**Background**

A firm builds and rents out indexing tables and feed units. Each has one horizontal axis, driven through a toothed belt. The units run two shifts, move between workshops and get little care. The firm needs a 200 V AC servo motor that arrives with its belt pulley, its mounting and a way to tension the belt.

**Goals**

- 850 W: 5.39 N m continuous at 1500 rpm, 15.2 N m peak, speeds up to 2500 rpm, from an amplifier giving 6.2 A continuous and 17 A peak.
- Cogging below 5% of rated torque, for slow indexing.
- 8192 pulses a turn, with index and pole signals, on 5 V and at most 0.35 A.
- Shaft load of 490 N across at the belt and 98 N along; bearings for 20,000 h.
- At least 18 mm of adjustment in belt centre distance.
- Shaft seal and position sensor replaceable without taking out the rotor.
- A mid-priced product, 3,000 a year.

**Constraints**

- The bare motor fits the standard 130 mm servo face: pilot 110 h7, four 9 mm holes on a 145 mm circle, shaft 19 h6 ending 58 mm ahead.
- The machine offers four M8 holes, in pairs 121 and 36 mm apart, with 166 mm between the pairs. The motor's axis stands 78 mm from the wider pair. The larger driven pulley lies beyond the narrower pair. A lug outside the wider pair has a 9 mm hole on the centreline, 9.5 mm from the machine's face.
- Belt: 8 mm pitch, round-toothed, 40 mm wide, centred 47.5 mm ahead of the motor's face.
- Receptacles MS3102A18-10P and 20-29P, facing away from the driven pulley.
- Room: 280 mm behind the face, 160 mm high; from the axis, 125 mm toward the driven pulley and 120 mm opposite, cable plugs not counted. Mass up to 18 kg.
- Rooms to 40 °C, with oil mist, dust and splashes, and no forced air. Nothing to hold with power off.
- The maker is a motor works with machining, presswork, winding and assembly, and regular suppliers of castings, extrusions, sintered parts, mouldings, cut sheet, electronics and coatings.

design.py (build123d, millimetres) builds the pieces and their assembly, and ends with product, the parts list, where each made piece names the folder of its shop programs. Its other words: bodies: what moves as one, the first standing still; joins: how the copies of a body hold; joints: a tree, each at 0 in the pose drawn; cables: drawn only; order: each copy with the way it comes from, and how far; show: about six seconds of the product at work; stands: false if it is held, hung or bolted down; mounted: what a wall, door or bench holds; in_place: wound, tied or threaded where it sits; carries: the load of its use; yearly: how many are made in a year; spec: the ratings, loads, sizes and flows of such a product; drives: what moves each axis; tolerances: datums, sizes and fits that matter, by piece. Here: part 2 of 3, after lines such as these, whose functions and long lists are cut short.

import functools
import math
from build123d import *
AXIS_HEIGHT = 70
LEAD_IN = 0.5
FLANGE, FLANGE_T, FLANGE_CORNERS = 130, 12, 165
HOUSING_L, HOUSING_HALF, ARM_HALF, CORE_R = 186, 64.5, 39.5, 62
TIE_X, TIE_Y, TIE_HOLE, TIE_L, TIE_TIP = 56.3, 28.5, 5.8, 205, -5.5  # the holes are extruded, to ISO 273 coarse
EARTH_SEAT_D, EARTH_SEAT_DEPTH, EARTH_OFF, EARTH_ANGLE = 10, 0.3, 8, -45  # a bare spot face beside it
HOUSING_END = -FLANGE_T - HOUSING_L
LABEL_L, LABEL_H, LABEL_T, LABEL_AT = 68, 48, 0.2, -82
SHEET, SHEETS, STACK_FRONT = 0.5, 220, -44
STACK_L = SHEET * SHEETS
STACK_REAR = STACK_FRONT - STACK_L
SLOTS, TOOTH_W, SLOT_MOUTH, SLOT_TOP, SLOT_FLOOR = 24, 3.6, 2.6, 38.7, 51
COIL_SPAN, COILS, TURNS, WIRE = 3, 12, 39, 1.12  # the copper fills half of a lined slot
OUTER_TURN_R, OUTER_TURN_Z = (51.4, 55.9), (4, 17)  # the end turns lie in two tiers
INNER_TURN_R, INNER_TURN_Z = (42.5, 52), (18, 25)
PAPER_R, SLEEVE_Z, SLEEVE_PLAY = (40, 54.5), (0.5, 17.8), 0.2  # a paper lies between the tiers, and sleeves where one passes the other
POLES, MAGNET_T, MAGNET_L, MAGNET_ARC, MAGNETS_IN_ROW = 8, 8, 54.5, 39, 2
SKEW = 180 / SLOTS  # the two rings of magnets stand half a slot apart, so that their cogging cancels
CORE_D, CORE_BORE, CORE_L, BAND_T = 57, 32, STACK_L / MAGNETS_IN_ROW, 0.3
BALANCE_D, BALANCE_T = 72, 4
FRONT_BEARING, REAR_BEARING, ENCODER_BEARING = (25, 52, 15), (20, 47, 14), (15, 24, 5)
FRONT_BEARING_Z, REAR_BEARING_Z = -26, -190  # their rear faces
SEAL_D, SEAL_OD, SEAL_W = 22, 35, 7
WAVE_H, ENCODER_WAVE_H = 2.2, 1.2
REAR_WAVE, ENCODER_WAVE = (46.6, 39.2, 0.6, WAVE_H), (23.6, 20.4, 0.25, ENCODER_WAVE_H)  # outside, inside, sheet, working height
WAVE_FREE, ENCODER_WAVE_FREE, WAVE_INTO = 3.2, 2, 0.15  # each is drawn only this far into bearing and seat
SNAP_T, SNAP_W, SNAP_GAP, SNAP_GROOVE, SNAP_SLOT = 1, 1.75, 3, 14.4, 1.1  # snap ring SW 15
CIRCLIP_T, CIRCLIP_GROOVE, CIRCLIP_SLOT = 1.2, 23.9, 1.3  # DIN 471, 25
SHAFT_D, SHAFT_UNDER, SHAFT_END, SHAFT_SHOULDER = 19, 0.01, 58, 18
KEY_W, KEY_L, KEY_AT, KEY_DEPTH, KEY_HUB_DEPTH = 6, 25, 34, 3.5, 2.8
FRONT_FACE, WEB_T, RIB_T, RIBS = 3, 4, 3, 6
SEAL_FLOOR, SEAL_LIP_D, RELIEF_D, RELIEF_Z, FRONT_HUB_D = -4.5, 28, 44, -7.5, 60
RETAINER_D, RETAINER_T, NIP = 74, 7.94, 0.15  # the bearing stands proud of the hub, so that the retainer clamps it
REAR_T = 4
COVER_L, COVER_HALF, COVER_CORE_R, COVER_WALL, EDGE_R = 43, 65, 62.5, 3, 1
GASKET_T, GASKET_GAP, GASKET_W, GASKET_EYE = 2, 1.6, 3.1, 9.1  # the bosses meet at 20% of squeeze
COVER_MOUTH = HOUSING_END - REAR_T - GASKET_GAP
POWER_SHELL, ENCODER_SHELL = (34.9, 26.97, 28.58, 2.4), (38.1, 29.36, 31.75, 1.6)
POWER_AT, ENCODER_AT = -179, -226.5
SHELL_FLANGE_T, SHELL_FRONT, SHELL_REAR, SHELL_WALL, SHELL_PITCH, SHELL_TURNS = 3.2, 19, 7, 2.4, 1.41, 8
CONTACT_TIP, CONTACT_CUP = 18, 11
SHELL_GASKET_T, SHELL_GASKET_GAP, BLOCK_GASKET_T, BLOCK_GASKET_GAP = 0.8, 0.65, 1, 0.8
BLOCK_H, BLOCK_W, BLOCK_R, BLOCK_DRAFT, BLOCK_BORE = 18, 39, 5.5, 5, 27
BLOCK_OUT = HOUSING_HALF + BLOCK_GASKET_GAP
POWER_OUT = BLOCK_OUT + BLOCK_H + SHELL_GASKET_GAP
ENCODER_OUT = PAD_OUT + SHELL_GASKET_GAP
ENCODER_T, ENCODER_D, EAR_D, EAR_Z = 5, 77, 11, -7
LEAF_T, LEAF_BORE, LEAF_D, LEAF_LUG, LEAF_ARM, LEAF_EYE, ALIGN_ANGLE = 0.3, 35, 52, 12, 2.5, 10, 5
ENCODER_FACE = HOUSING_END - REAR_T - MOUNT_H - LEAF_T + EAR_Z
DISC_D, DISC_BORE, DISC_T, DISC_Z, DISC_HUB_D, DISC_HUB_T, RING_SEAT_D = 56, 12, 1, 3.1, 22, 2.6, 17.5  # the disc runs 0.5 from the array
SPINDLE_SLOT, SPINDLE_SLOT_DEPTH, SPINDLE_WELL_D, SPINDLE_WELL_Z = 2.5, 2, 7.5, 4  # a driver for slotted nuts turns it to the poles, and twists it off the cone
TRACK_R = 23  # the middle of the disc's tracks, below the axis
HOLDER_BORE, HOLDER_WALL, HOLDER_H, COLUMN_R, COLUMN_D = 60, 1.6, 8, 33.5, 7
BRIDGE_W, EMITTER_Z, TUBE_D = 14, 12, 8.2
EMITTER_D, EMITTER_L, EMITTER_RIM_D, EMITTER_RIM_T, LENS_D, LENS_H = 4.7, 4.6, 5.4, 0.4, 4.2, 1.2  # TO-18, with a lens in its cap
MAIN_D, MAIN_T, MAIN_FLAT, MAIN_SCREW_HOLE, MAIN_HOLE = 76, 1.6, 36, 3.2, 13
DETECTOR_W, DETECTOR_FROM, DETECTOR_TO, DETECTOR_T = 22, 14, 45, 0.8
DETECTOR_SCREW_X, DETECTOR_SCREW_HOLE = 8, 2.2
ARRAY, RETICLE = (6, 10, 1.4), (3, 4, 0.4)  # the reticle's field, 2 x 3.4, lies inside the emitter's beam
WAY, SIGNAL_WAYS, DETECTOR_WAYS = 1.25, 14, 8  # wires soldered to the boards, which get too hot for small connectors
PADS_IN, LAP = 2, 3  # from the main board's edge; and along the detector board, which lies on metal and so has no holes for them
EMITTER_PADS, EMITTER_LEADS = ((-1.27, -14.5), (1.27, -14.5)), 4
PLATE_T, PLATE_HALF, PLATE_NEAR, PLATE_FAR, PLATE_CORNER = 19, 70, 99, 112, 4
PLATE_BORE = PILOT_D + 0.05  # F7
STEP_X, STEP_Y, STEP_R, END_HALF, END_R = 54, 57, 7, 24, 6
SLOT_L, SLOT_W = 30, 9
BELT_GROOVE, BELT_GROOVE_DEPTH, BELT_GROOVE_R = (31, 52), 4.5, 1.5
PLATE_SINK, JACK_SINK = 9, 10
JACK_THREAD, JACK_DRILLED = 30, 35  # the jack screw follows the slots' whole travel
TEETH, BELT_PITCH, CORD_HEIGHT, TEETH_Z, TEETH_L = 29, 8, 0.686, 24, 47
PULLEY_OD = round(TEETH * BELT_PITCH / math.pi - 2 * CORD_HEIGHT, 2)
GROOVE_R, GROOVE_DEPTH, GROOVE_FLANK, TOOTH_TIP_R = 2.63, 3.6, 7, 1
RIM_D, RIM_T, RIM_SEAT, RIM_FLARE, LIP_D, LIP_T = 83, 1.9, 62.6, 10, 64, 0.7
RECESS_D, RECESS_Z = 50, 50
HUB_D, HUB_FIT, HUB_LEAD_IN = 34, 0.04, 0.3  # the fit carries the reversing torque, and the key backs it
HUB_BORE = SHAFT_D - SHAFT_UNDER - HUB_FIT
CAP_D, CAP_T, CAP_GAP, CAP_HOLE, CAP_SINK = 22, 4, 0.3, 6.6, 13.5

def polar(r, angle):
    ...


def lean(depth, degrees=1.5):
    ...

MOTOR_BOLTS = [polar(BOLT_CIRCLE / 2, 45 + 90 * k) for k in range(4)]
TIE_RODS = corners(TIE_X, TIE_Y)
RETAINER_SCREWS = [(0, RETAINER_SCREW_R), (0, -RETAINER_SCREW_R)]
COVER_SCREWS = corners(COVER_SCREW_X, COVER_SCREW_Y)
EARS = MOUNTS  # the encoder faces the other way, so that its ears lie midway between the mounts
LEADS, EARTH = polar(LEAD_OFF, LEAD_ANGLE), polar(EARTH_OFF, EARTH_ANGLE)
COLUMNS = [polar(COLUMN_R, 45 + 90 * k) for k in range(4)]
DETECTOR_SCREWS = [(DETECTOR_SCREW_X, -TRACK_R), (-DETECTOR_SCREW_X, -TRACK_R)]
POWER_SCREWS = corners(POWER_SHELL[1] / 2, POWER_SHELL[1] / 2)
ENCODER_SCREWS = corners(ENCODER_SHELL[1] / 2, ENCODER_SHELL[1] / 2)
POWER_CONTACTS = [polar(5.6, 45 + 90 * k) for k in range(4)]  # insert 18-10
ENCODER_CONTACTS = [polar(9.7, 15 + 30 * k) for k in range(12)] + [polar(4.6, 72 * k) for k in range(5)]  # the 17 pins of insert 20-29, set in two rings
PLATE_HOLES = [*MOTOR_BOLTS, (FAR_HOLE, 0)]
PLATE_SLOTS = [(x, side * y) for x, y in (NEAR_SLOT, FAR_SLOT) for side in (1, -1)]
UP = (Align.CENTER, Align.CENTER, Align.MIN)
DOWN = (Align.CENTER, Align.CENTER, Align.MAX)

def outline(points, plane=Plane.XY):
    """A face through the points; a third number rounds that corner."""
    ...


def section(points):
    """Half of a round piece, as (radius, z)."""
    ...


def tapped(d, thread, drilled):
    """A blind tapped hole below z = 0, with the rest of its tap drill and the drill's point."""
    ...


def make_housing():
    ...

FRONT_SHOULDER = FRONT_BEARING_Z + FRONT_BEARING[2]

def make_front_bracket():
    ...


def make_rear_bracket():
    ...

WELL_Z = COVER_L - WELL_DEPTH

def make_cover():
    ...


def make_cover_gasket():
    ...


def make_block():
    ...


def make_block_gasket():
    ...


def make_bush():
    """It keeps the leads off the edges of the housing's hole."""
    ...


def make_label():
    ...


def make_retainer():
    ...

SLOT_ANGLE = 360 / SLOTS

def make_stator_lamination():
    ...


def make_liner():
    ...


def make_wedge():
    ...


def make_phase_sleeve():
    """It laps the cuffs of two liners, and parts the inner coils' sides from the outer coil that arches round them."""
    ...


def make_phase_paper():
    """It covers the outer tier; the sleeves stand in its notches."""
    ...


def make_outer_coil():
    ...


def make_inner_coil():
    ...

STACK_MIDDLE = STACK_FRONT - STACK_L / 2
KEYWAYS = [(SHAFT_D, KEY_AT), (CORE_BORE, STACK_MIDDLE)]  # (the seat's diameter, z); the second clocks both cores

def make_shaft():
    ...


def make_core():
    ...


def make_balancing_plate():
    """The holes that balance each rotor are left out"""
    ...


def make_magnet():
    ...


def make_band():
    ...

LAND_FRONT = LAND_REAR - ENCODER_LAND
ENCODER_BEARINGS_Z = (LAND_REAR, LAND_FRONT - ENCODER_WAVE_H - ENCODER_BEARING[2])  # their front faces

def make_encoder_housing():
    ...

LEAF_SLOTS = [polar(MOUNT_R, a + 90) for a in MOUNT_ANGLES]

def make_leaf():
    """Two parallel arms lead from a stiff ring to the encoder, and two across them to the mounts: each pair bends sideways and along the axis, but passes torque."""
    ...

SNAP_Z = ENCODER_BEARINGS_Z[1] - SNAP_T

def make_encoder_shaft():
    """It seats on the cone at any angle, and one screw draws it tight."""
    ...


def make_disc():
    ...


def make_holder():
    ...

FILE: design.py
def make_main_board():
    with BuildPart() as board:
        with BuildSketch():
            Circle(MAIN_D / 2)
            with Locations((-MAIN_FLAT, -MAIN_FLAT)):
                Rectangle(2 * MAIN_D, 2 * MAIN_D, align=(Align.MIN, Align.MIN), mode=Mode.INTERSECT)
            with Locations((0, -TRACK_R)):
                Circle(TUBE_D / 2 + 0.4, mode=Mode.SUBTRACT)
            with Locations(*COLUMNS):
                Circle(MAIN_SCREW_HOLE / 2, mode=Mode.SUBTRACT)
            Circle(MAIN_HOLE / 2, mode=Mode.SUBTRACT)
        extrude(amount=MAIN_T)
    return board.part


def make_detector_board():
    with BuildPart() as board:
        with BuildSketch():
            with Locations((0, -DETECTOR_FROM)):
                Rectangle(DETECTOR_W, DETECTOR_TO - DETECTOR_FROM, align=(Align.CENTER, Align.MAX))
            with Locations(*DETECTOR_SCREWS):
                Circle(DETECTOR_SCREW_HOLE / 2, mode=Mode.SUBTRACT)
        extrude(amount=DETECTOR_T)
    return board.part


def make_array():
    with BuildPart() as array:
        Box(*ARRAY, align=UP)
        with Locations((0, 0, ARRAY[2])):
            Box(*RETICLE, align=UP)
    return array.part


def make_emitter():
    with BuildPart() as emitter:
        with BuildSketch(Plane.XZ):
            with BuildLine():
                Polyline((0, EMITTER_L + LENS_H), (0, -EMITTER_RIM_T), (EMITTER_RIM_D / 2, -EMITTER_RIM_T), (EMITTER_RIM_D / 2, 0), (EMITTER_D / 2, 0), (EMITTER_D / 2, EMITTER_L), (LENS_D / 2, EMITTER_L))
                TangentArc((0, EMITTER_L + LENS_H), (LENS_D / 2, EMITTER_L), tangent=(1, 0))
            make_face()
        revolve(axis=Axis.Z)
        with Locations(*[(x, 0) for x, _ in EMITTER_PADS]):
            Cylinder(0.25, EMITTER_LEADS, align=DOWN)
    return emitter.part


# ---------------------------------------------------------------- plate and pulley

_upper = [(-PLATE_NEAR, PLATE_HALF - PLATE_CORNER), (PLATE_CORNER - PLATE_NEAR, PLATE_HALF), (STEP_X, PLATE_HALF), (STEP_X, STEP_Y, STEP_R),
          (PLATE_FAR + END_HALF - STEP_Y, STEP_Y, END_R), (PLATE_FAR, END_HALF, END_R)]
PLATE_OUTLINE = _upper + [(p[0], -p[1], *p[2:]) for p in reversed(_upper)]


def make_plate():
    with BuildPart() as plate:
        with BuildSketch():
            add(outline(PLATE_OUTLINE))
            Circle(PLATE_BORE / 2, mode=Mode.SUBTRACT)
            with Locations(*PLATE_SLOTS):
                SlotOverall(SLOT_L, SLOT_W, mode=Mode.SUBTRACT)
        extrude(amount=PLATE_T)
        rear, front = plate.faces().sort_by(Axis.Z)[0], plate.faces().sort_by(Axis.Z)[-1]
        chamfer([*front.edges(), *rear.outer_wire().edges(), *rear.inner_wires().sort_by(SortBy.LENGTH)[-1].edges()], LEAD_IN)
        with Locations(*[(x, y, PLATE_T) for x, y in PLATE_HOLES]):
            CounterSinkHole(8 / 2, PLATE_SINK / 2, counter_sink_angle=90)
        (low, high), floor, brim = BELT_GROOVE, PLATE_T - BELT_GROOVE_DEPTH, PLATE_T - LEAD_IN
        groove = [(low - 2 * LEAD_IN, PLATE_T + LEAD_IN), (low, brim), (low, floor, BELT_GROOVE_R), (high, floor, BELT_GROOVE_R), (high, brim), (high + 2 * LEAD_IN, PLATE_T + LEAD_IN)]
        for side in (1, -1):  # room for the belt's two runs
            extrude(outline([(side * p[0], *p[1:]) for p in groove], Plane.YZ), PLATE_FAR, mode=Mode.SUBTRACT)
        with Locations(Location((-PLATE_NEAR, 0, PLATE_T / 2), (0, -90, 0))):  # for the jack screw that tightens the belt
            add(tapped(8, JACK_THREAD, JACK_DRILLED), mode=Mode.SUBTRACT)
            Cone(0, JACK_SINK / 2, JACK_SINK / 2, align=DOWN, mode=Mode.SUBTRACT)
    return plate.part


@functools.cache
def tooth_profile():
    middle = PULLEY_OD / 2 - GROOVE_DEPTH + GROOVE_R
    u, v = polar(GROOVE_R, 90 + GROOVE_FLANK)
    with BuildSketch() as groove:
        with BuildLine():
            ThreePointArc((middle + u, v), (middle - GROOVE_R, 0), (middle + u, -v))
            mouth = v + lean(GROOVE_DEPTH, GROOVE_FLANK)
            Polyline((middle + u, -v), (middle + u + GROOVE_DEPTH, -mouth), (middle + u + GROOVE_DEPTH, mouth), (middle + u, v))
        make_face()
    with BuildSketch() as profile:
        Circle(PULLEY_OD / 2)
        with PolarLocations(0, TEETH):
            add(groove.face(), mode=Mode.SUBTRACT)
        fillet([p for p in profile.vertices() if abs(math.hypot(p.X, p.Y) - PULLEY_OD / 2) < 1e-4], TOOTH_TIP_R)
    return profile.face()


# the pulley's origin lies on the shaft's shoulder
TEETH_FROM, TEETH_TO = TEETH_Z - SHAFT_SHOULDER, TEETH_Z + TEETH_L - SHAFT_SHOULDER
PULLEY_BACK, PULLEY_FRONT, RECESS_FLOOR = TEETH_FROM - RIM_T - LIP_T, TEETH_TO + RIM_T + LIP_T, RECESS_Z - SHAFT_SHOULDER
PULLEY_BORE = [(RECESS_D / 2 + LEAD_IN, PULLEY_FRONT), (RECESS_D / 2, PULLEY_FRONT - LEAD_IN), (RECESS_D / 2, RECESS_FLOOR), (HUB_BORE / 2, RECESS_FLOOR), (HUB_BORE / 2, HUB_LEAD_IN), (HUB_BORE / 2 + HUB_LEAD_IN, 0)]


def pulley_body(rear, front):
    """The toothed body, with the given contours at the seats of its two flanges."""
    with BuildPart() as pulley:
        revolve(section([*PULLEY_BORE, (HUB_D / 2, 0), *rear, *front]), Axis.Z)
        with BuildSketch(Plane.XY.offset(TEETH_FROM)):
            add(tooth_profile())
            Circle(RIM_SEAT / 2 - 1, mode=Mode.SUBTRACT)
        extrude(amount=TEETH_L)
        Box(SHAFT_D / 2 + KEY_HUB_DEPTH, KEY_W, RECESS_FLOOR, align=(Align.MIN, Align.CENTER, Align.MIN), mode=Mode.SUBTRACT)
    return pulley.part


def make_pulley():
    """Its rims are rolled over the flanges."""
    return pulley_body([(HUB_D / 2, PULLEY_BACK), (LIP_D / 2, PULLEY_BACK), (LIP_D / 2, PULLEY_BACK + LIP_T), (RIM_SEAT / 2, PULLEY_BACK + LIP_T)],
                       [(RIM_SEAT / 2, PULLEY_FRONT - LIP_T), (LIP_D / 2, PULLEY_FRONT - LIP_T), (LIP_D / 2, PULLEY_FRONT)])


RIM_BORE = RIM_SEAT + 0.2


def rim_face(inside, outside, up=0):
    """(radius, z) along the flange: its belt side."""
    knee = PULLEY_OD / 2 - lean(up, RIM_FLARE / 2)
    return [(inside, up), (knee, up, 3 * RIM_T - up), (outside, up + lean(outside - knee, RIM_FLARE))]


def make_pulley_flange():
    """The belt's side lies on z = 0, flared to lead the belt in."""
    with BuildPart() as flange:
        revolve(section(rim_face(RIM_BORE / 2, RIM_D / 2) + rim_face(RIM_BORE / 2, RIM_D / 2, RIM_T)[::-1]), Axis.Z)
    return flange.part


CAP_DEPTH = SHAFT_END + CAP_GAP - RECESS_Z
CAP_H, CAP_BORE = CAP_DEPTH + CAP_T, SHAFT_D + 0.2


def make_cap():
    with BuildPart() as cap:
        Cylinder(CAP_D / 2, CAP_H, align=UP)
        chamfer(cap.edges().sort_by(Axis.Z)[-1], 2 * LEAD_IN)
        Cylinder(CAP_BORE / 2, CAP_DEPTH, align=UP, mode=Mode.SUBTRACT)
        with Locations((0, 0, CAP_H)):
            CounterSinkHole(CAP_HOLE / 2, CAP_SINK / 2, counter_sink_angle=90)
    return cap.part


# ---------------------------------------------------------------- standard parts


def make_cap_screw(d, length):
    """ISO 4762"""
    head, key = {4: (7, 3), 5: (8.5, 4), 8: (13, 6)}[d]
    with BuildPart() as screw:
        revolve(section([(0, -length), (0.38 * d, -length), (d / 2, 0.12 * d - length), (d / 2, 0), (head / 2, 0), (head / 2, 0.9 * d), (head / 2 - 0.1 * d, d), (0, d)]), Axis.Z)
        with BuildSketch(Plane.XY.offset(d)):
            RegularPolygon(key / 2, 6, major_radius=False)
        extrude(amount=-0.55 * d, mode=Mode.SUBTRACT)
    return screw.part


def make_pan_screw(d, length):
    """ISO 7045"""
    head, high = {2: (4, 1.6), 3: (5.6, 2.4), 4: (8, 3.1)}[d]
    with BuildPart() as screw:
        revolve(section([(0, -length), (0.38 * d, -length), (d / 2, 0.12 * d - length), (d / 2, 0), (head / 2, 0), (head / 2, high, 0.55 * high), (0, high)]), Axis.Z)
        with BuildSketch(Plane.XY.offset(high)):
            Rectangle(0.5 * head, 0.12 * head)
            Rectangle(0.12 * head, 0.5 * head)
        extrude(amount=-0.6 * high, mode=Mode.SUBTRACT)
    return screw.part


def make_countersunk_screw(length):
    """ISO 10642, M6"""
    with BuildPart() as screw:
        revolve(section([(0, -length), (2.4, -length), (3, 0.6 - length), (3, -3.72), (6.72, 0), (0, 0)]), Axis.Z)
        with BuildSketch():
            RegularPolygon(2, 6, major_radius=False)
        extrude(amount=-2.6, mode=Mode.SUBTRACT)
    return screw.part


def make_tie_rod():
    with BuildPart() as rod:
        revolve(section([(0, -TIE_L), (1.9, -TIE_L), (2.5, 0.6 - TIE_L), (2.5, 0), (0, 0)]), Axis.Z)
    return rod.part


def make_tie_nut():
    """ISO 4032, M5"""
    with BuildPart() as nut:
        with BuildSketch():
            RegularPolygon(4, 6, major_radius=False, rotation=30)
        extrude(amount=4.7)
        revolve(section([(2.5, 0), (4, 0), (4.7, 0.5), (4.7, 4.2), (4, 4.7), (2.5, 4.7)]), Axis.Z, mode=Mode.INTERSECT)
    return nut.part


LOCK_WASHER = {4: (7, 1.2), 5: (8.8, 1.6), 8: (12.7, 2)}  # DIN 7980: outside, thickness


def make_lock_washer(d):
    outside, t = LOCK_WASHER[d]
    with BuildPart() as washer:
        Cylinder(outside / 2, t, align=UP)
        Hole(d / 2 + 0.05)
        with Locations(Location((outside / 2, 0, t / 2), (30, 0, 0))):
            Box(outside / 2 + 1, 0.3, 4 * t, mode=Mode.SUBTRACT)
    return washer.part


WASHER_T, RING_T = 0.8, 1


def make_sealing_ring(d):
    """DIN 7603 A"""
    with BuildPart() as ring:
        Cylinder(d / 2 + 2, RING_T, align=UP)
        Hole(d / 2 + 0.1)
    return ring.part


def make_washer():
    """ISO 7089, M4"""
    with BuildPart() as washer:
        Cylinder(4.5, WASHER_T, align=UP)
        Hole(2.15)
    return washer.part


def make_bearing_ring(size, outer):
    bore, outside, wide = size
    corner = 1 if wide > 10 else 0.3
    inner_r, outer_r = bore / 2 + 0.16 * (outside - bore), outside / 2 - 0.16 * (outside - bore)
    balls, ball_r = (bore + outside) / 4, 0.145 * (outside - bore)
    with BuildPart() as ring:
        if outer:  # with the balls and seals
            revolve(section([(inner_r + 0.1, 0.3), (outer_r, 0.3), (outer_r, 0), (outside / 2, 0, corner), (outside / 2, wide, corner),
                             (outer_r, wide), (outer_r, wide - 0.3), (inner_r + 0.1, wide - 0.3)]), Axis.Z)
        else:
            revolve(section([(bore / 2, 0, corner), (inner_r, 0), (inner_r, wide), (bore / 2, wide, corner)]), Axis.Z)
        with Locations((0, 0, wide / 2)):  # the balls are drawn as one ring
            Torus(balls, ball_r - 0.02 * outer, mode=Mode.ADD if outer else Mode.SUBTRACT)
    return ring.part


def make_seal():
    r, h, w = SEAL_D / 2, (SEAL_OD - SEAL_D) / 2, SEAL_W
    ring = [(0.93, 0), (1, 0.1), (1, 0.9), (0.93, 1), (0.76, 1), (0.72, 0.95), (0.72, 0.28)]
    lip = [(0.3, 0.28), (0.25, 0.42), (0.3, 0.56), (0.3, 0.76), (0.36, 0.8), (0.36, 0.88), (0.3, 0.95), (0.23, 0.95), (0, 0.72), (0.205, 0.28), (0.22, 0)]
    with BuildPart() as seal:
        revolve(section([(r + a * h, b * w) for a, b in ring] + [(r + a * w, b * w) for a, b in lip]), Axis.Z)
        with Locations((0, 0, 0.66 * w)):
            Torus(r + 0.34 * w, 0.07 * w)  # the garter spring
    return seal.part


def make_wave_washer(size):
    outside, inside, t, high = size
    wave = (high - t) / 2 + WAVE_INTO
    rims = [Edge.make_spline([(*polar(d / 2, a), wave + wave * math.cos(math.radians(3 * a))) for a in range(0, 360, 10)], periodic=True) for d in (inside, outside)]
    with BuildPart() as washer:
        extrude(Face.make_surface_from_curves(*rims), amount=t, dir=(0, 0, 1))
    return washer.part


def make_snap_ring():
    with BuildPart() as ring:
        with BuildSketch():
            Circle(SNAP_GROOVE / 2 + SNAP_W)
            Circle(SNAP_GROOVE / 2, mode=Mode.SUBTRACT)
            Rectangle(SNAP_GAP, SNAP_GROOVE, align=(Align.CENTER, Align.MAX), mode=Mode.SUBTRACT)
        extrude(amount=SNAP_T)
    return ring.part


def make_circlip():
    inner, lug, width, gap = CIRCLIP_GROOVE / 2, 4.4, 3, 4.2
    across = gap / 2 + 2
    with BuildPart() as ring:
        with BuildSketch() as flat:
            with Locations((0, 0.2 * width)):
                Circle(inner + 0.8 * width)
            with Locations((-across, -0.6 * inner), (across, -0.6 * inner)):
                Rectangle(4, inner + lug, align=(Align.CENTER, Align.MAX))
            Circle(inner + lug, mode=Mode.INTERSECT)
            Circle(inner, mode=Mode.SUBTRACT)
            Rectangle(gap, inner + 2 * lug, align=(Align.CENTER, Align.MAX), mode=Mode.SUBTRACT)
            fillet(flat.vertices(), 0.15 * width)
            down = math.sqrt((inner + lug - 2) ** 2 - across**2)
            with Locations((-across, -down), (across, -down)):
                Circle(1, mode=Mode.SUBTRACT)
        extrude(amount=CIRCLIP_T)
    return ring.part


def make_key():
    with BuildPart() as key:
        with BuildSketch():
            SlotOverall(KEY_L, KEY_W)
        extrude(amount=KEY_W)
        chamfer(key.faces().sort_by(Axis.Z)[0].edges() + key.faces().sort_by(Axis.Z)[-1].edges(), 0.3)
    return key.part


TAG_T, TAG_W, TAG_L, BARREL_D, BARREL_L = 0.8, 8, 12, 3.9, 5


def make_earth_tag():
    """DIN 46234, 4-2.5"""
    with BuildPart() as tag:
        with BuildSketch():
            Circle(TAG_W / 2)
            Rectangle(TAG_L - BARREL_L + 1, BARREL_D - 1, align=(Align.MIN, Align.CENTER))
            Circle(2.15, mode=Mode.SUBTRACT)
        extrude(amount=TAG_T)
        with BuildSketch(Plane.YZ.offset(TAG_L)):
            with Locations((0, BARREL_D / 2 + 0.05)):
                Circle(BARREL_D / 2)
                Circle(BARREL_D / 2 - TAG_T, mode=Mode.SUBTRACT)
        extrude(amount=-BARREL_L)
    return tag.part


TOOTHED_T = 0.5


def make_toothed_washer():
    """DIN 6797 A, M4, pressed flat"""
    with BuildPart() as washer:
        with BuildSketch():
            Circle(4)
            with PolarLocations(4, 8):
                Rectangle(1.8, 1.2, mode=Mode.SUBTRACT)
            Circle(2.15, mode=Mode.SUBTRACT)
        extrude(amount=TOOTHED_T)
    return washer.part


def shell_flange(shell):
    side, holes = shell[:2]
    with BuildSketch() as flange:
        RectangleRounded(side, side, (side - holes) / 2)
        with GridLocations(holes, holes, 2, 2):
            Circle(1.6, mode=Mode.SUBTRACT)
    return flange.face()


def make_shell(shell):
    """The plug's thread is drawn as rings"""
    r, mouth = shell[2] / 2, SHELL_FLANGE_T + SHELL_FRONT
    root, start = r - 0.75, mouth - 1.5 - SHELL_TURNS * SHELL_PITCH
    thread = [(radius, start + (k + part) * SHELL_PITCH) for k in range(SHELL_TURNS) for radius, part in ((root, 0.1), (r, 0.45), (r, 0.6), (root, 0.95))]
    with BuildPart() as body:
        extrude(shell_flange(shell), SHELL_FLANGE_T)
        revolve(section([(0, -SHELL_REAR), (r - 1.5, -SHELL_REAR), (r - 1.5, 1), (root, 1), *thread, (root, mouth - 0.4), (root - 0.4, mouth), (0, mouth)]), Axis.Z)
        Hole(r - SHELL_WALL)
        with Locations((0, r - SHELL_WALL, SHELL_REAR)):  # the key that lets the plug in one way only
            Box(2.4, 2, SHELL_FRONT - SHELL_REAR, align=UP)
    return body.part


def make_insert(shell, contacts):
    with BuildPart() as insert:
        Cylinder(shell[2] / 2 - SHELL_WALL, 2 * SHELL_REAR)
        with Locations(*contacts):
            Hole(shell[3] / 2)
    return insert.part


def make_contact(shell):
    r = shell[3] / 2
    with BuildPart() as contact:
        revolve(section([(0, -CONTACT_CUP), (r, -CONTACT_CUP), (r, CONTACT_TIP, 0.8 * r), (0, CONTACT_TIP)]), Axis.Z)
    return contact.part


def make_shell_gasket(shell):
    with BuildPart() as gasket:
        extrude(shell_flange(shell), SHELL_GASKET_T)
        Hole(shell[2] / 2 - 1.3)
    return gasket.part


# ---------------------------------------------------------------- places


def ahead(z, x=0, y=0, turn=0):
    """On the motor's axis, z ahead of the flange, facing the pulley."""
    return Location(Plane((z, 0, AXIS_HEIGHT), x_dir=(0, 1, 0), z_dir=(1, 0, 0))) * Location((x, y, 0), turn)


def behind(z, x=0, y=0, turn=0):
    """On the motor's axis, z ahead of the flange, facing the rear."""
    return Location(Plane((z, 0, AXIS_HEIGHT), x_dir=(0, -1, 0), z_dir=(-1, 0, 0))) * Location((x, y, 0), turn)


def encoder(z, x=0, y=0, turn=0):
    return behind(ENCODER_FACE - z, x, y, turn)


def beside(at, out, x=0, y=0):
    """On the receptacles' side, facing outward."""
    return Location(Plane((at + x, -out, AXIS_HEIGHT + y), x_dir=(1, 0, 0), z_dir=(0, -1, 0)))


COIL_ANGLES = [COIL_SPAN * SLOT_ANGLE / 2 + 360 / COILS * k for k in range(COILS)]
MAIN_TOP = HOLDER_H + MAIN_T
EARTH_SEAT = beside(POWER_AT, HOUSING_HALF - EARTH_SEAT_DEPTH, *EARTH)
EARTH_TAG = EARTH_SEAT * Location((0, 0, TOOTHED_T), 90)
STACK_ENDS = [ahead(STACK_MIDDLE, turn=COIL_ANGLES[0]) * Rot(over, 0, 0) * Pos(0, 0, STACK_L / 2) for over in (0, 180)]  # facing outward
CORES = [ahead(STACK_MIDDLE, turn=180) * Rot(over, 0, 0) for over in (0, 180)]
MAGNET_ANGLES = [SKEW / 2 + 360 / POLES * k for k in range(POLES)]
# two screws hold the leaf spring on the mounts, from the rear, and two on the encoder's ears, from the front
LEAF_SCREWS = [encoder(EAR_Z, *p) for p in LEAF_SLOTS] + [encoder(EAR_Z - LEAF_T, *p) * Rot(180, 0, 0) for p in EARS]

if __name__ == "__main__":
    stator_lamination, rotor_core, key = make_stator_lamination(), make_core(), make_key()
    liner, wedge, outer_coil, inner_coil = make_liner(), make_wedge(), make_outer_coil(), make_inner_coil()
    phase_sleeve, phase_paper = make_phase_sleeve(), make_phase_paper()
    encoder_inner, encoder_outer = make_bearing_ring(ENCODER_BEARING, False), make_bearing_ring(ENCODER_BEARING, True)
    magnet, balancing_plate, pulley_flange = make_magnet(), make_balancing_plate(), make_pulley_flange()
    power_contact, encoder_contact = make_contact(POWER_SHELL), make_contact(ENCODER_SHELL)
    lock_washer_4, lock_washer_5, lock_washer_8 = (make_lock_washer(d) for d in LOCK_WASHER)
    washer, tie_rod, tie_nut = make_washer(), make_tie_rod(), make_tie_nut()
    retainer_screw, motor_bolt, cover_screw, mount_screw = (make_cap_screw(*size) for size in ((5, 40), (8, 25), (4, 35), (4, 8)))
    block_screw, receptacle_screw, board_screw, detector_screw = (make_pan_screw(*size) for size in ((3, 30), (3, 10), (3, 14), (2, 5)))
    assembly = Compound(children=[
        ahead(-FLANGE_T) * make_housing(),  # Housing-1
        ahead(0) * make_front_bracket(),  # Front bracket-1
        ahead(HOUSING_END) * make_rear_bracket(),  # Rear bracket-1
        *[behind(TIE_TIP - TIE_L, *p) * tie_rod for p in TIE_RODS],  # Tie rod
        *[behind(HOUSING_END - REAR_T - LOCK_WASHER[5][1], *p) * tie_nut for p in TIE_RODS],  # Tie nut
        *[behind(HOUSING_END - REAR_T, *p) * lock_washer_5 for p in TIE_RODS],  # Lock washer M5
        beside(LABEL_AT, HOUSING_HALF) * make_label(),  # Label-1
        *[ahead(STACK_REAR + SHEET * k) * stator_lamination for k in range(SHEETS)],  # Stator lamination
        *[ahead(STACK_MIDDLE, turn=SLOT_ANGLE * k) * liner for k in range(SLOTS)],  # Slot liner
        *[ahead(STACK_MIDDLE, turn=SLOT_ANGLE * k) * wedge for k in range(SLOTS)],  # Slot wedge
        *[ahead(STACK_MIDDLE, turn=a) * outer_coil for a in COIL_ANGLES[::2]],  # Outer coil
        *[ahead(STACK_MIDDLE, turn=a) * inner_coil for a in COIL_ANGLES[1::2]],  # Inner coil
        *[end * Location((0, 0, SLEEVE_Z[0]), 720 / COILS * k) * phase_sleeve for end in STACK_ENDS for k in range(COILS // 2)],  # Phase sleeve
        *[end * Pos(0, 0, OUTER_TURN_Z[1]) * phase_paper for end in STACK_ENDS],  # Phase paper
        ahead(0, turn=180) * make_shaft(),  # Shaft-1
        *[place * rotor_core for place in CORES],  # Rotor core
        *[ahead(z) * balancing_plate for z in (STACK_FRONT, STACK_REAR - BALANCE_T)],  # Balancing plate
        *[place * Location((0, 0, (CORE_L - MAGNET_L) / 2), a) * magnet for place in CORES for a in MAGNET_ANGLES],  # Magnet
        ahead(STACK_REAR) * make_band(),  # Magnet band-1
        ahead(FRONT_BEARING_Z) * make_bearing_ring(FRONT_BEARING, False),  # Front bearing inner-1
        ahead(FRONT_BEARING_Z) * make_bearing_ring(FRONT_BEARING, True),  # Front bearing outer-1
        ahead(FRONT_SHOULDER) * make_circlip(),  # Circlip-1
        ahead(FRONT_BEARING_Z - RETAINER_T) * make_retainer(),  # Bearing retainer-1
        *[ahead(FRONT_FACE, *p) * make_sealing_ring(5) for p in RETAINER_SCREWS],  # Sealing ring M5
        *[ahead(FRONT_FACE + RING_T, *p) * retainer_screw for p in RETAINER_SCREWS],  # Retainer screw
        ahead(SEAL_FLOOR) * make_seal(),  # Shaft seal-1
        ahead(REAR_BEARING_Z) * make_bearing_ring(REAR_BEARING, False),  # Rear bearing inner-1
        ahead(REAR_BEARING_Z) * make_bearing_ring(REAR_BEARING, True),  # Rear bearing outer-1
        ahead(REAR_BEARING_Z - WAVE_H - WAVE_INTO) * make_wave_washer(REAR_WAVE),  # Wave washer-1
        EARTH_SEAT * make_toothed_washer(),  # Toothed washer-1
        EARTH_TAG * make_earth_tag(),  # Earth tag-1
        EARTH_TAG * Pos(0, 0, TAG_T) * lock_washer_4,  # Lock washer M4-1
        EARTH_TAG * Pos(0, 0, TAG_T + LOCK_WASHER[4][1]) * make_pan_screw(4, 8),  # Earth screw-1
        beside(POWER_AT, HOUSING_HALF - (BLOCK_GASKET_T - BLOCK_GASKET_GAP) / 2) * make_block_gasket(),  # Block gasket-1
        beside(POWER_AT, HOUSING_HALF, *LEADS) * make_bush(),  # Lead bush-1
        beside(POWER_AT, BLOCK_OUT) * make_block(),  # Connector block-1
        beside(POWER_AT, POWER_OUT - (SHELL_GASKET_T + SHELL_GASKET_GAP) / 2) * make_shell_gasket(POWER_SHELL),  # Power gasket-1
        beside(POWER_AT, POWER_OUT) * make_shell(POWER_SHELL),  # Power receptacle-1
        beside(POWER_AT, POWER_OUT) * make_insert(POWER_SHELL, POWER_CONTACTS),  # Power insert-1
        *[beside(POWER_AT, POWER_OUT, *p) * power_contact for p in POWER_CONTACTS],  # Power contact
        *[beside(POWER_AT, POWER_OUT + SHELL_FLANGE_T, *p) * block_screw for p in POWER_SCREWS],  # Block screw
        encoder(0) * make_encoder_housing(),  # Encoder housing-1
        encoder(EAR_Z - LEAF_T) * make_leaf(),  # Encoder leaf spring-1
        *[place * washer for place in LEAF_SCREWS],  # Mount washer
        *[place * Pos(0, 0, WASHER_T) * mount_screw for place in LEAF_SCREWS],  # Mount screw
        *[encoder(z) * encoder_inner for z in ENCODER_BEARINGS_Z],  # Encoder bearing inner
        *[encoder(z) * encoder_outer for z in ENCODER_BEARINGS_Z],  # Encoder bearing outer
        encoder(LAND_FRONT - ENCODER_WAVE_H - WAVE_INTO) * make_wave_washer(ENCODER_WAVE),  # Encoder wave washer-1
        encoder(SNAP_Z) * make_snap_ring(),  # Snap ring-1
        encoder(0) * make_encoder_shaft(),  # Encoder shaft-1
        encoder(SPINDLE_WELL_Z) * make_cap_screw(4, 16),  # Encoder screw-1
        encoder(DISC_Z) * make_disc(),  # Code disc-1
        encoder(0) * make_detector_board(),  # Detector board-1
        encoder(DETECTOR_T, 0, -TRACK_R) * make_array(),  # Photodiode array-1
        *[encoder(DETECTOR_T, *p) * detector_screw for p in DETECTOR_SCREWS],  # Detector screw
        encoder(0) * make_holder(),  # Emitter holder-1
        encoder(EMITTER_Z, 0, -TRACK_R) * Rot(180, 0, 0) * make_emitter(),  # Emitter-1
        encoder(HOLDER_H) * make_main_board(),  # Main board-1
        *[encoder(MAIN_TOP, *p) * board_screw for p in COLUMNS],  # Board screw
        behind(COVER_MOUTH + (GASKET_T + GASKET_GAP) / 2) * make_cover_gasket(),  # Cover gasket-1
        behind(COVER_MOUTH) * make_cover(),  # Encoder cover-1
        *[behind(COVER_MOUTH - WELL_Z, *p) * make_sealing_ring(4) for p in COVER_SCREWS],  # Sealing ring M4
        *[behind(COVER_MOUTH - WELL_Z - RING_T, *p) * cover_screw for p in COVER_SCREWS],  # Cover screw
        beside(ENCODER_AT, ENCODER_OUT - (SHELL_GASKET_T + SHELL_GASKET_GAP) / 2) * make_shell_gasket(ENCODER_SHELL),  # Encoder gasket-1
        beside(ENCODER_AT, ENCODER_OUT) * make_shell(ENCODER_SHELL),  # Encoder receptacle-1
        beside(ENCODER_AT, ENCODER_OUT) * make_insert(ENCODER_SHELL, ENCODER_CONTACTS),  # Encoder insert-1
        *[beside(ENCODER_AT, ENCODER_OUT, *p) * encoder_contact for p in ENCODER_CONTACTS],  # Encoder contact
        *[beside(ENCODER_AT, ENCODER_OUT + SHELL_FLANGE_T, *p) * receptacle_screw for p in ENCODER_SCREWS],  # Receptacle screw
        ahead(0) * make_plate(),  # Plate-1

        *[behind(-FLANGE_T, *p) * lock_washer_8 for p in MOTOR_BOLTS],  # Lock washer M8
        *[behind(-FLANGE_T - LOCK_WASHER[8][1], *p) * motor_bolt for p in MOTOR_BOLTS],  # Motor bolt
        *[beside(z, d / 2 - KEY_DEPTH) * key for d, z in KEYWAYS],  # Key
        ahead(SHAFT_SHOULDER, turn=180) * make_pulley(),  # Pulley-1
        *[place * pulley_flange for place in (behind(TEETH_Z), ahead(TEETH_Z + TEETH_L))],  # Pulley flange
        ahead(RECESS_Z) * make_cap(),  # Shaft cap-1
        ahead(RECESS_Z + CAP_H - 0.03) * make_countersunk_screw(16),  # Cap screw-1
    ])


# ---------------------------------------------------------------- wiring

FRONT, REAR, SIDE = [1, 0, 0], [-1, 0, 0], [0, -1, 0]


def via(place, way=(0, 0, 1)):
    """A point of a cable, at a place's origin, heading that way in the place's own axes."""
    return ["frame", list(place.position), list(((place * Pos(*way)).position - place.position).normalized())]


def round_axis(r, angle, z, way):
    """way: (outward, round the axis, toward the pulley)"""
    return via(ahead(z, turn=angle) * Pos(r, 0, 0), way)


def coil_end(k, side, way):
    """Where a coil's start (side -1) or finish (1) leaves its rear end turn."""
    r, high = (PAPER_R[1] + 1, OUTER_TURN_Z[1] - 0.7) if k % 2 == 0 else (sum(INNER_TURN_R) / 2, INNER_TURN_Z[1])
    return round_axis(r, COIL_ANGLES[k % COILS] + side * SLOT_ANGLE, STACK_REAR - high, (0, 0, way))


LINK_Z, LINK_R = STACK_REAR - INNER_TURN_Z[1] - 7, (48, 50, 52)
PHASE_STARTS, PHASE_COLOURS = (4, 5, 6), ("red rubber", "white rubber", "blue rubber")


def coil_link(k, to, side, phase):
    """From the finish of coil k, round behind the end turns, to one end of coil `to`."""
    a, b = COIL_ANGLES[0] + 360 / COILS * k + 2 * SLOT_ANGLE, COIL_ANGLES[0] + 360 / COILS * to + (side - 1) * SLOT_ANGLE
    bow = [round_axis(LINK_R[phase], angle, LINK_Z - 2 * (phase - 1), (0, 1, 0)) for angle in sorted({a, b}) if a <= b] or [round_axis(LINK_R[phase], (a + b) / 2, LINK_Z, (0, 1, 0))]
    return {"d": 1.6, "finish": PHASE_COLOURS[phase], "through": [coil_end(k, 1, -1), *bow, coil_end(to, side, 1)]}


LEAD_D, LOOP_R, LOOP_END = 1.8, (32, 43), 215
PIGTAIL_R = BLOCK_BORE / 2 - LEAD_D


def power_lead(phase):
    """From its coil round a loop behind the end turns, which pays out 60 while the receptacle is soldered outside the block, and through the bush to its cup."""
    k, contact = PHASE_STARTS[phase], POWER_CONTACTS[phase]
    start, out, back = COIL_ANGLES[k] - SLOT_ANGLE, LINK_Z - 2 * (phase + 1), LINK_Z + 2 * (2 - phase)
    y = LEADS[1] + 2 * (1 - phase)
    loop = [round_axis(LOOP_R[1], angle, out, (0, 1, 0)) for angle in sorted({start + 20, LOOP_END})]
    loop += [round_axis(sum(LOOP_R) / 2, LOOP_END + 9, (out + back) / 2, (-1, 0, 0.3)), round_axis(LOOP_R[0], LOOP_END, back, (0, -1, 0)), round_axis(LOOP_R[0], 192, back, (0, -1, 0))]
    way_out = [via(beside(POWER_AT, r, LEADS[0], y)) for r in (LOOP_R[1], HOUSING_HALF - 2)]
    return {"d": LEAD_D, "finish": PHASE_COLOURS[phase], "through": [coil_end(k, -1, -1), *loop, *way_out, via(beside(POWER_AT, POWER_OUT - CONTACT_CUP, *contact))]}


def earth_lead():
    """Its slack lies round the block's bore."""
    cups = POWER_OUT - CONTACT_CUP
    turn = [via(beside(POWER_AT, out) * Rot(0, 0, angle) * Pos(PIGTAIL_R, 0, 0), (0, 1, 0.1)) for angle, out in ((95, cups - 5), (180, cups - 3), (262, cups - 1))]
    return {"d": LEAD_D, "finish": "green rubber", "through": [via(EARTH_TAG * Pos(TAG_L, 0, BARREL_D / 2), (1, 0, 0)), *turn, via(beside(POWER_AT, cups, *POWER_CONTACTS[3]), (-0.4, 1, 0.1))]}


BOARD_PADS = PADS_IN - MAIN_FLAT


def signal_wire(k):
    """From the main board round the spindle, with slack to solder the receptacle outside the cover, to its contact's cup."""
    y, over = WAY * (k - (SIGNAL_WAYS - 1) / 2), COVER_L - COVER_WALL - COVER_MOUTH + ENCODER_FACE - 2
    cup = sorted(ENCODER_CONTACTS[:SIGNAL_WAYS], key=lambda p: (round(p[1], 2), p[0]))[k]
    return {"d": 0.8, "finish": "grey rubber", "through": [
        via(encoder(MAIN_TOP, BOARD_PADS, y)), via(encoder(over, BOARD_PADS + 7, y), (1, 0, 0)),
        via(encoder(over, 2, y + 20), (1, 0, 0)), via(encoder(over, MAIN_FLAT - 4, y), (1, 0, 0)),
        via(beside(ENCODER_AT, ENCODER_OUT - CONTACT_CUP, *cup))]}


def detector_wire(k):
    x = WAY * (k - (DETECTOR_WAYS - 1) / 2)
    low, high, out = DETECTOR_T + 0.5, MAIN_TOP + 5, -DETECTOR_TO - 2
    return {"d": 0.8, "finish": "grey rubber", "through": [
        via(encoder(low, x, LAP - DETECTOR_TO), (0, -1, 0)), via(encoder(HOLDER_H, x, out)), via(encoder(high, x, (out + BOARD_PADS) / 2), (0, 1, 0)), via(encoder(MAIN_TOP, x, BOARD_PADS), (0, 0, -1))]}


def emitter_wire(x, y):
    top = EMITTER_Z + EMITTER_LEADS
    return {"d": 0.6, "finish": "red rubber", "through": [via(encoder(top, x, -TRACK_R)), via(encoder(top + 2.5, x, (y - TRACK_R) / 2), (0, 1, 0)), via(encoder(MAIN_TOP, x, y), (0, 0, -1))]}


# Supply and loads; the amplifier stands in a cabinet of its own, and holds the breaker, the overload trip and the stop circuit.
#   200 V three-phase, 6.2 A (17 A peak), from the amplifier: power contacts A, B, C -> sleeved leads -> four coils in series a phase -> star point
#   earth: power contact D -> green lead -> crimped lug on a bare spot face of the housing, inside the connector block
CABLES = [
    *[power_lead(phase) for phase in range(3)],
    earth_lead(),
    *[coil_link(k + 3 * n, k + 3 * n + 3, -1, phase) for phase, k in enumerate(PHASE_STARTS) for n in range(3)],
    *[coil_link(k, k + 1, 1, phase) for phase, k in enumerate((1, 2))],  # the star point
    *[signal_wire(k) for k in range(SIGNAL_WAYS)],
    *[detector_wire(k) for k in range(DETECTOR_WAYS)],
    *[emitter_wire(*p) for p in EMITTER_PADS],
]

# ---------------------------------------------------------------- product


def copies(name, last, first=1):
    return [f"{name}-{k}" for k in range(first, last + 1)]


def put(names, way=None, travel=40):
    names = [names] if isinstance(names, str) else names
    return {"put": names, "from": way, "travel": travel} if way else {"put": names}


def made(folder, material, finish, **more):
    return {"folder": folder, "material": material, "finish": finish, **more}


def bought(name, material, finish, grams, **more):
    return {"bought": name, "material": material, "finish": finish, "grams": grams, **more}


def held(nominal, over, z, limits):
    """A round face that is drawn `over` its nominal diameter, and made within the limits of that nominal."""
    return {"at": [0, (nominal + over) / 2, z], "size": [round(limit - over, 3) for limit in limits]}


def outward(angle):
    return [0, *polar(1, angle)]


PAINT = "#16242b paint"
STATOR, CORE, MAGNETS = copies("Stator lamination", SHEETS), copies("Rotor core", MAGNETS_IN_ROW), copies("Magnet", POLES * MAGNETS_IN_ROW)
POWER_UNIT, ENCODER_UNIT = "circular receptacle MS3102A18-10P, 4 pins, 500 V, 23 A", "circular receptacle MS3102A20-29P, 17 pins, 13 A"
OUTER_WEDGES, INNER_WEDGES = ([f"Slot wedge-{(2 * k + side) % SLOTS + 1}" for k in range(tier, COILS, 2) for side in (0, COIL_SPAN)] for tier in (0, 1))
COIL_WIRE = f"enamelled copper wire {WIRE}, class F, {TURNS} turns, for a 200 V 850 W motor winding"

product = {
    "name": "AC servo motor 850 W with tensioning plate and timing pulley",
    "yearly": 3000,
    "pieces": {
        "Housing": made("housing", "aluminium 6063-T6", PAINT),
        "Front bracket": made("front_bracket", "aluminium A380", PAINT),
        "Rear bracket": made("rear_bracket", "aluminium A380", PAINT),
        "Encoder cover": made("encoder_cover", "aluminium A380", PAINT),
        "Connector block": made("connector_block", "aluminium A380", PAINT),
        "Cover gasket": made("cover_gasket", "rubber NBR", "black rubber"),
        "Block gasket": made("block_gasket", "rubber NBR", "black rubber"),
        "Lead bush": made("lead_bush", "PA6 V0", "black plastic"),
        "Label": made("label", "PET", "#dcdcd2 plastic"),
        "Stator lamination": made("stator_lamination", "electrical steel M400-50A", "grey steel"),
        "Slot liner": made("slot_liner", "PET", "#e8e0c0 plastic", flexible=True),
        "Slot wedge": made("slot_wedge", "PET", "#e8e0c0 plastic", flexible=True),
        "Phase sleeve": made("phase_sleeve", "PET", "#e8e0c0 plastic", flexible=True),
        "Phase paper": made("phase_paper", "PET", "#e8e0c0 plastic", flexible=True),
        "Shaft": made("shaft", "steel C45", "bright steel"),
        "Rotor core": made("rotor_core", "sintered steel", "grey steel"),
        "Balancing plate": made("balancing_plate", "aluminium 6061-T6", "aluminium"),
        "Bearing retainer": made("bearing_retainer", "mild steel S235", "zinc steel"),
        "Encoder leaf spring": made("encoder_leaf_spring", "stainless spring steel 301", "stainless steel", flexible=True),
        "Encoder housing": made("encoder_housing", "aluminium A380", "aluminium"),
        "Encoder shaft": made("encoder_shaft", "stainless steel 303", "stainless steel"),
        "Emitter holder": made("emitter_holder", "PBT-GF30", "black plastic"),
        "Main board": made("main_board", "FR4", "green plastic"),
        "Detector board": made("detector_board", "FR4", "green plastic"),
        "Plate": made("plate", "mild steel S235", "#6b6a68 steel"),
        "Pulley": made("pulley", "aluminium 6061-T6", "bright aluminium", set=True),
        "Pulley flange": made("pulley_flange", "steel DC01", "#929294 steel"),
        "Shaft cap": made("shaft_cap", "free-cutting steel 11SMnPb30", "zinc steel"),
        # only the wire is bought: the maker winds, connects and laces the coils
        "Outer coil": bought(COIL_WIRE, "copper", "copper", 124),
        "Inner coil": bought(COIL_WIRE, "copper", "copper", 131),
        "Magnet": bought(f"ferrite arc magnet Y33H, 0.42 T, 73 x 57 x {MAGNET_L} ground, {MAGNET_ARC} degrees, for a motor rotor", "ferrite", "#2e2e30 plastic", 47),
        "Magnet band": bought("glass banding tape with epoxy, wound 0.3 thick", "glass fibre", "#c9b877 plastic", 14),
        "Front bearing inner": {"bought": "BEARING 6205"},
        "Front bearing outer": {"bought": "BEARING 6205"},
        "Rear bearing inner": {"bought": "BEARING 6204"},
        "Rear bearing outer": {"bought": "BEARING 6204"},
        "Encoder bearing inner": {"bought": "BEARING 6802", "clearance": "C3"},  # radial clearance 0.011 to 0.025, of which seat, cone and heat take 0.01
        "Encoder bearing outer": {"bought": "BEARING 6802", "clearance": "C3"},
        "Circlip": bought("shaft circlip DIN 471 25 x 1.2, groove 23.9 x 1.3", "spring steel", "blackened spring steel", 1.8, flexible=True),
        "Shaft seal": bought("rotary shaft seal 22 x 35 x 7, type A, nbr", "rubber", "black rubber", 9),
        "Wave washer": bought(f"wave spring washer for bearing 6204, 46.6 x 39.2 x 0.6, free height {WAVE_FREE}, 90 N at {WAVE_H}", "spring steel", "bright steel", 2.3, flexible=True),
        "Encoder wave washer": bought(f"wave spring washer for bearing 6802, 23.6 x 20.4 x 0.25, free height {ENCODER_WAVE_FREE}, 20 N at {ENCODER_WAVE_H}", "spring steel", "bright steel", 0.2, flexible=True),
        "Snap ring": bought("shaft circlip without lugs, snap ring SW 15 x 1, groove 14.4 x 1.1", "spring steel", "blackened spring steel", 0.65, flexible=True),
        "Key": bought("parallel key DIN6885 A 6 x 6 x 25, steel C45", "steel C45", "bright steel", 6.7),
        "Sealing ring M4": bought("flat sealing ring DIN 7603 4 x 8 x 1, aluminium, for M4", "aluminium", "aluminium", 0.1),
        "Sealing ring M5": bought("flat sealing ring DIN 7603 5 x 9 x 1, aluminium, for M5", "aluminium", "aluminium", 0.1),
        "Lock washer M4": bought("spring lock washer M4, DIN 7980, square section, 4.1 x 7 x 1.2", "spring steel", "zinc steel", 0.2),
        "Lock washer M5": bought("spring lock washer M5, DIN 7980, square section, 5.1 x 8.8 x 1.6", "spring steel", "blackened steel", 0.4),
        "Lock washer M8": bought("spring lock washer M8, DIN 7980, square section, 8.1 x 12.7 x 2", "spring steel", "blackened steel", 1.2),
        "Toothed washer": bought("toothed lock washer M4, DIN 6797 A, 4.3 x 8 x 0.5", "spring steel", "zinc steel", 0.1),
        "Earth tag": bought("bare crimp ring terminal DIN 46234, 2.5 mm2, M4", "copper", "tin", 0.7),
        "Power receptacle": bought(POWER_UNIT, "aluminium", "#3c3c34 steel", 20),
        "Power insert": bought(POWER_UNIT, "rubber CR", "black rubber", 8),
        "Power contact": bought(POWER_UNIT, "brass C360", "silver", 1.1),
        "Power gasket": bought("receptacle gasket MS52000, shell 18", "rubber NBR", "black rubber", 0.7),
        "Encoder receptacle": bought(ENCODER_UNIT, "aluminium", "#3c3c34 steel", 23),
        "Encoder insert": bought(ENCODER_UNIT, "rubber CR", "black rubber", 10),
        "Encoder contact": bought(ENCODER_UNIT, "brass C360", "silver", 0.5),
        "Encoder gasket": bought("receptacle gasket MS52000, shell 20", "rubber NBR", "black rubber", 0.8),
        "Code disc": bought("glass code disc 56 x 12 x 1, 2048 lines with index and three pole tracks", "glass", "clear", 5.9),
        "Photodiode array": bought("phased photodiode array with reticle, amplifiers and fourfold interpolation, 8192 pulses a turn, 5 V, six outputs of 1.8 V, gap 0.2 to 0.8, to 125 C", "glass", "black plastic", 0.3),
        "Emitter": bought("point-source infrared LED for encoders, 850 nm, 50 mA, TO-18 with collimating lens, beam 4.2 wide within 1 degree, to 125 C", "steel", "nickel", 0.3),
        "Tie rod": {"bought": f"ROD M5x{TIE_L}"},
        "Tie nut": {"bought": "ISO4032 M5"},
        "Retainer screw": {"bought": "ISO4762 M5x40", "finish": "blackened steel"},
        "Motor bolt": {"bought": "ISO4762 M8x25", "finish": "blackened steel"},
        "Cover screw": {"bought": "ISO4762 M4x35", "finish": "blackened steel"},
        "Mount screw": {"bought": "ISO4762 M4x8"},
        "Encoder screw": {"bought": "ISO4762 M4x16"},
        "Mount washer": {"bought": "ISO7089 M4"},
        "Earth screw": {"bought": "ISO7045 M4x8"},
        "Block screw": {"bought": "ISO7045 M3x30", "finish": "#55554c steel"},
        "Receptacle screw": {"bought": "ISO7045 M3x10", "finish": "#55554c steel"},
        "Board screw": {"bought": "ISO7045 M3x14"},
        "Detector screw": {"bought": "ISO7045 M2x5"},
        "Cap screw": {"bought": "ISO10642 M6x16", "finish": "zinc steel"},
    },
    "bodies": {
        "frame": ["Plate-1", "Front bracket-1", "Housing-1"],
        "rotor": ["Shaft-1", *CORE, *MAGNETS, "Magnet band-1", *copies("Balancing plate", 2), "Front bearing inner-1", "Rear bearing inner-1", "Circlip-1",
                  "Encoder shaft-1", "Encoder screw-1", *copies("Encoder bearing inner", 2), "Snap ring-1", "Code disc-1",
                  *copies("Key", 2), "Pulley-1", *copies("Pulley flange", 2), "Shaft cap-1", "Cap screw-1"],
    },
    # Each screw without a lock washer, and each tie rod, is set in a compound that locks and seals its thread
    # Liquid sealant closes the joints between housing and brackets
    "joins": [
        *[[a, b, "weld"] for a, b in zip(STATOR, STATOR[1:])],  # four TIG seams along the pressed stack
        *[[sheet, "Housing-1", "press"] for sheet in STATOR],  # shrunk in against its stop, with retaining compound that holds it when hot
        *[[name, STATOR[0], "glue"] for name in copies("Slot liner", SLOTS)],  # baked varnish bonds them along the whole stack
        *[[f"{('Outer', 'Inner')[k % 2]} coil-{k // 2 + 1}", f"Slot {part}-{(2 * k + side) % SLOTS + 1}", "glue"]
          for k in range(COILS) for side in (0, COIL_SPAN) for part in ("liner", "wedge")],
        *[[f"Phase sleeve-{end * COILS // 2 + k + 1}", f"Slot liner-{(1 - 2 * end) * 4 * k % SLOTS + 2}", "glue"] for end in (0, 1) for k in range(COILS // 2)],
        *[[paper, name, "glue"] for paper in copies("Phase paper", 2) for name in copies("Outer coil", COILS // 2)],
        *[[name, "Shaft-1", "press"] for name in CORE + copies("Balancing plate", 2)],  # shrunk on hot
        *[[name, "Shaft-1", "press"] for name in ("Front bearing inner-1", "Rear bearing inner-1")],  # k5
        *[[name, "Encoder shaft-1", "press"] for name in copies("Encoder bearing inner", 2)],
        ["Pulley-1", "Shaft-1", "press"],  # warmed to 150 C, and drawn on by the shaft's end thread
        *[[name, CORE[k // POLES], "glue"] for k, name in enumerate(MAGNETS)],
        *[[name, "Magnet band-1", "glue"] for name in MAGNETS],
        ["Shaft seal-1", "Front bracket-1", "press"],
        ["Label-1", "Housing-1", "glue"],
        ["Lead bush-1", "Housing-1", "glue"],
        ["Code disc-1", "Encoder shaft-1", "glue"],
        ["Emitter-1", "Emitter holder-1", "glue"],
        ["Photodiode array-1", "Detector board-1", "solder"],
        *[[f"{name} insert-1", f"{name} receptacle-1", "press"] for name in ("Power", "Encoder")],  # bonded in, as sold
        *[[contact, f"{name} insert-1", "press"] for name, contacts in (("Power", POWER_CONTACTS), ("Encoder", ENCODER_CONTACTS)) for contact in copies(f"{name} contact", len(contacts))],
        *[[name, "Pulley-1", "stake"] for name in copies("Pulley flange", 2)],
    ],
    "joints": [{"name": "shaft", "type": "hinge", "on": "frame", "moves": "rotor", "at": [0, 0, AXIS_HEIGHT], "axis": FRONT}],
    "drives": [{"joint": "shaft", "by": ["Outer coil-1", "Magnet-1"], "rated": 5.39, "peak": 15.2, "speed": 15000, "brake": False}],
    "cables": CABLES,
    "order": [
        {"group": "stator", "steps": [
            put(STATOR[0]), *[put(name, FRONT, 5) for name in STATOR[1:]],
            put(copies("Slot liner", SLOTS), FRONT, 120),
            *[{"put": [name], "in_place": "wound"} for name in copies("Outer coil", COILS // 2)], put(OUTER_WEDGES, FRONT, 135),
            put(copies("Phase sleeve", COILS // 2), FRONT, 20), put("Phase paper-1", FRONT, 5), put(copies("Phase sleeve", COILS, COILS // 2 + 1), REAR, 20), put("Phase paper-2", REAR, 5),
            *[{"put": [name], "in_place": "wound"} for name in copies("Inner coil", COILS // 2)], put(INNER_WEDGES, FRONT, 145)]},
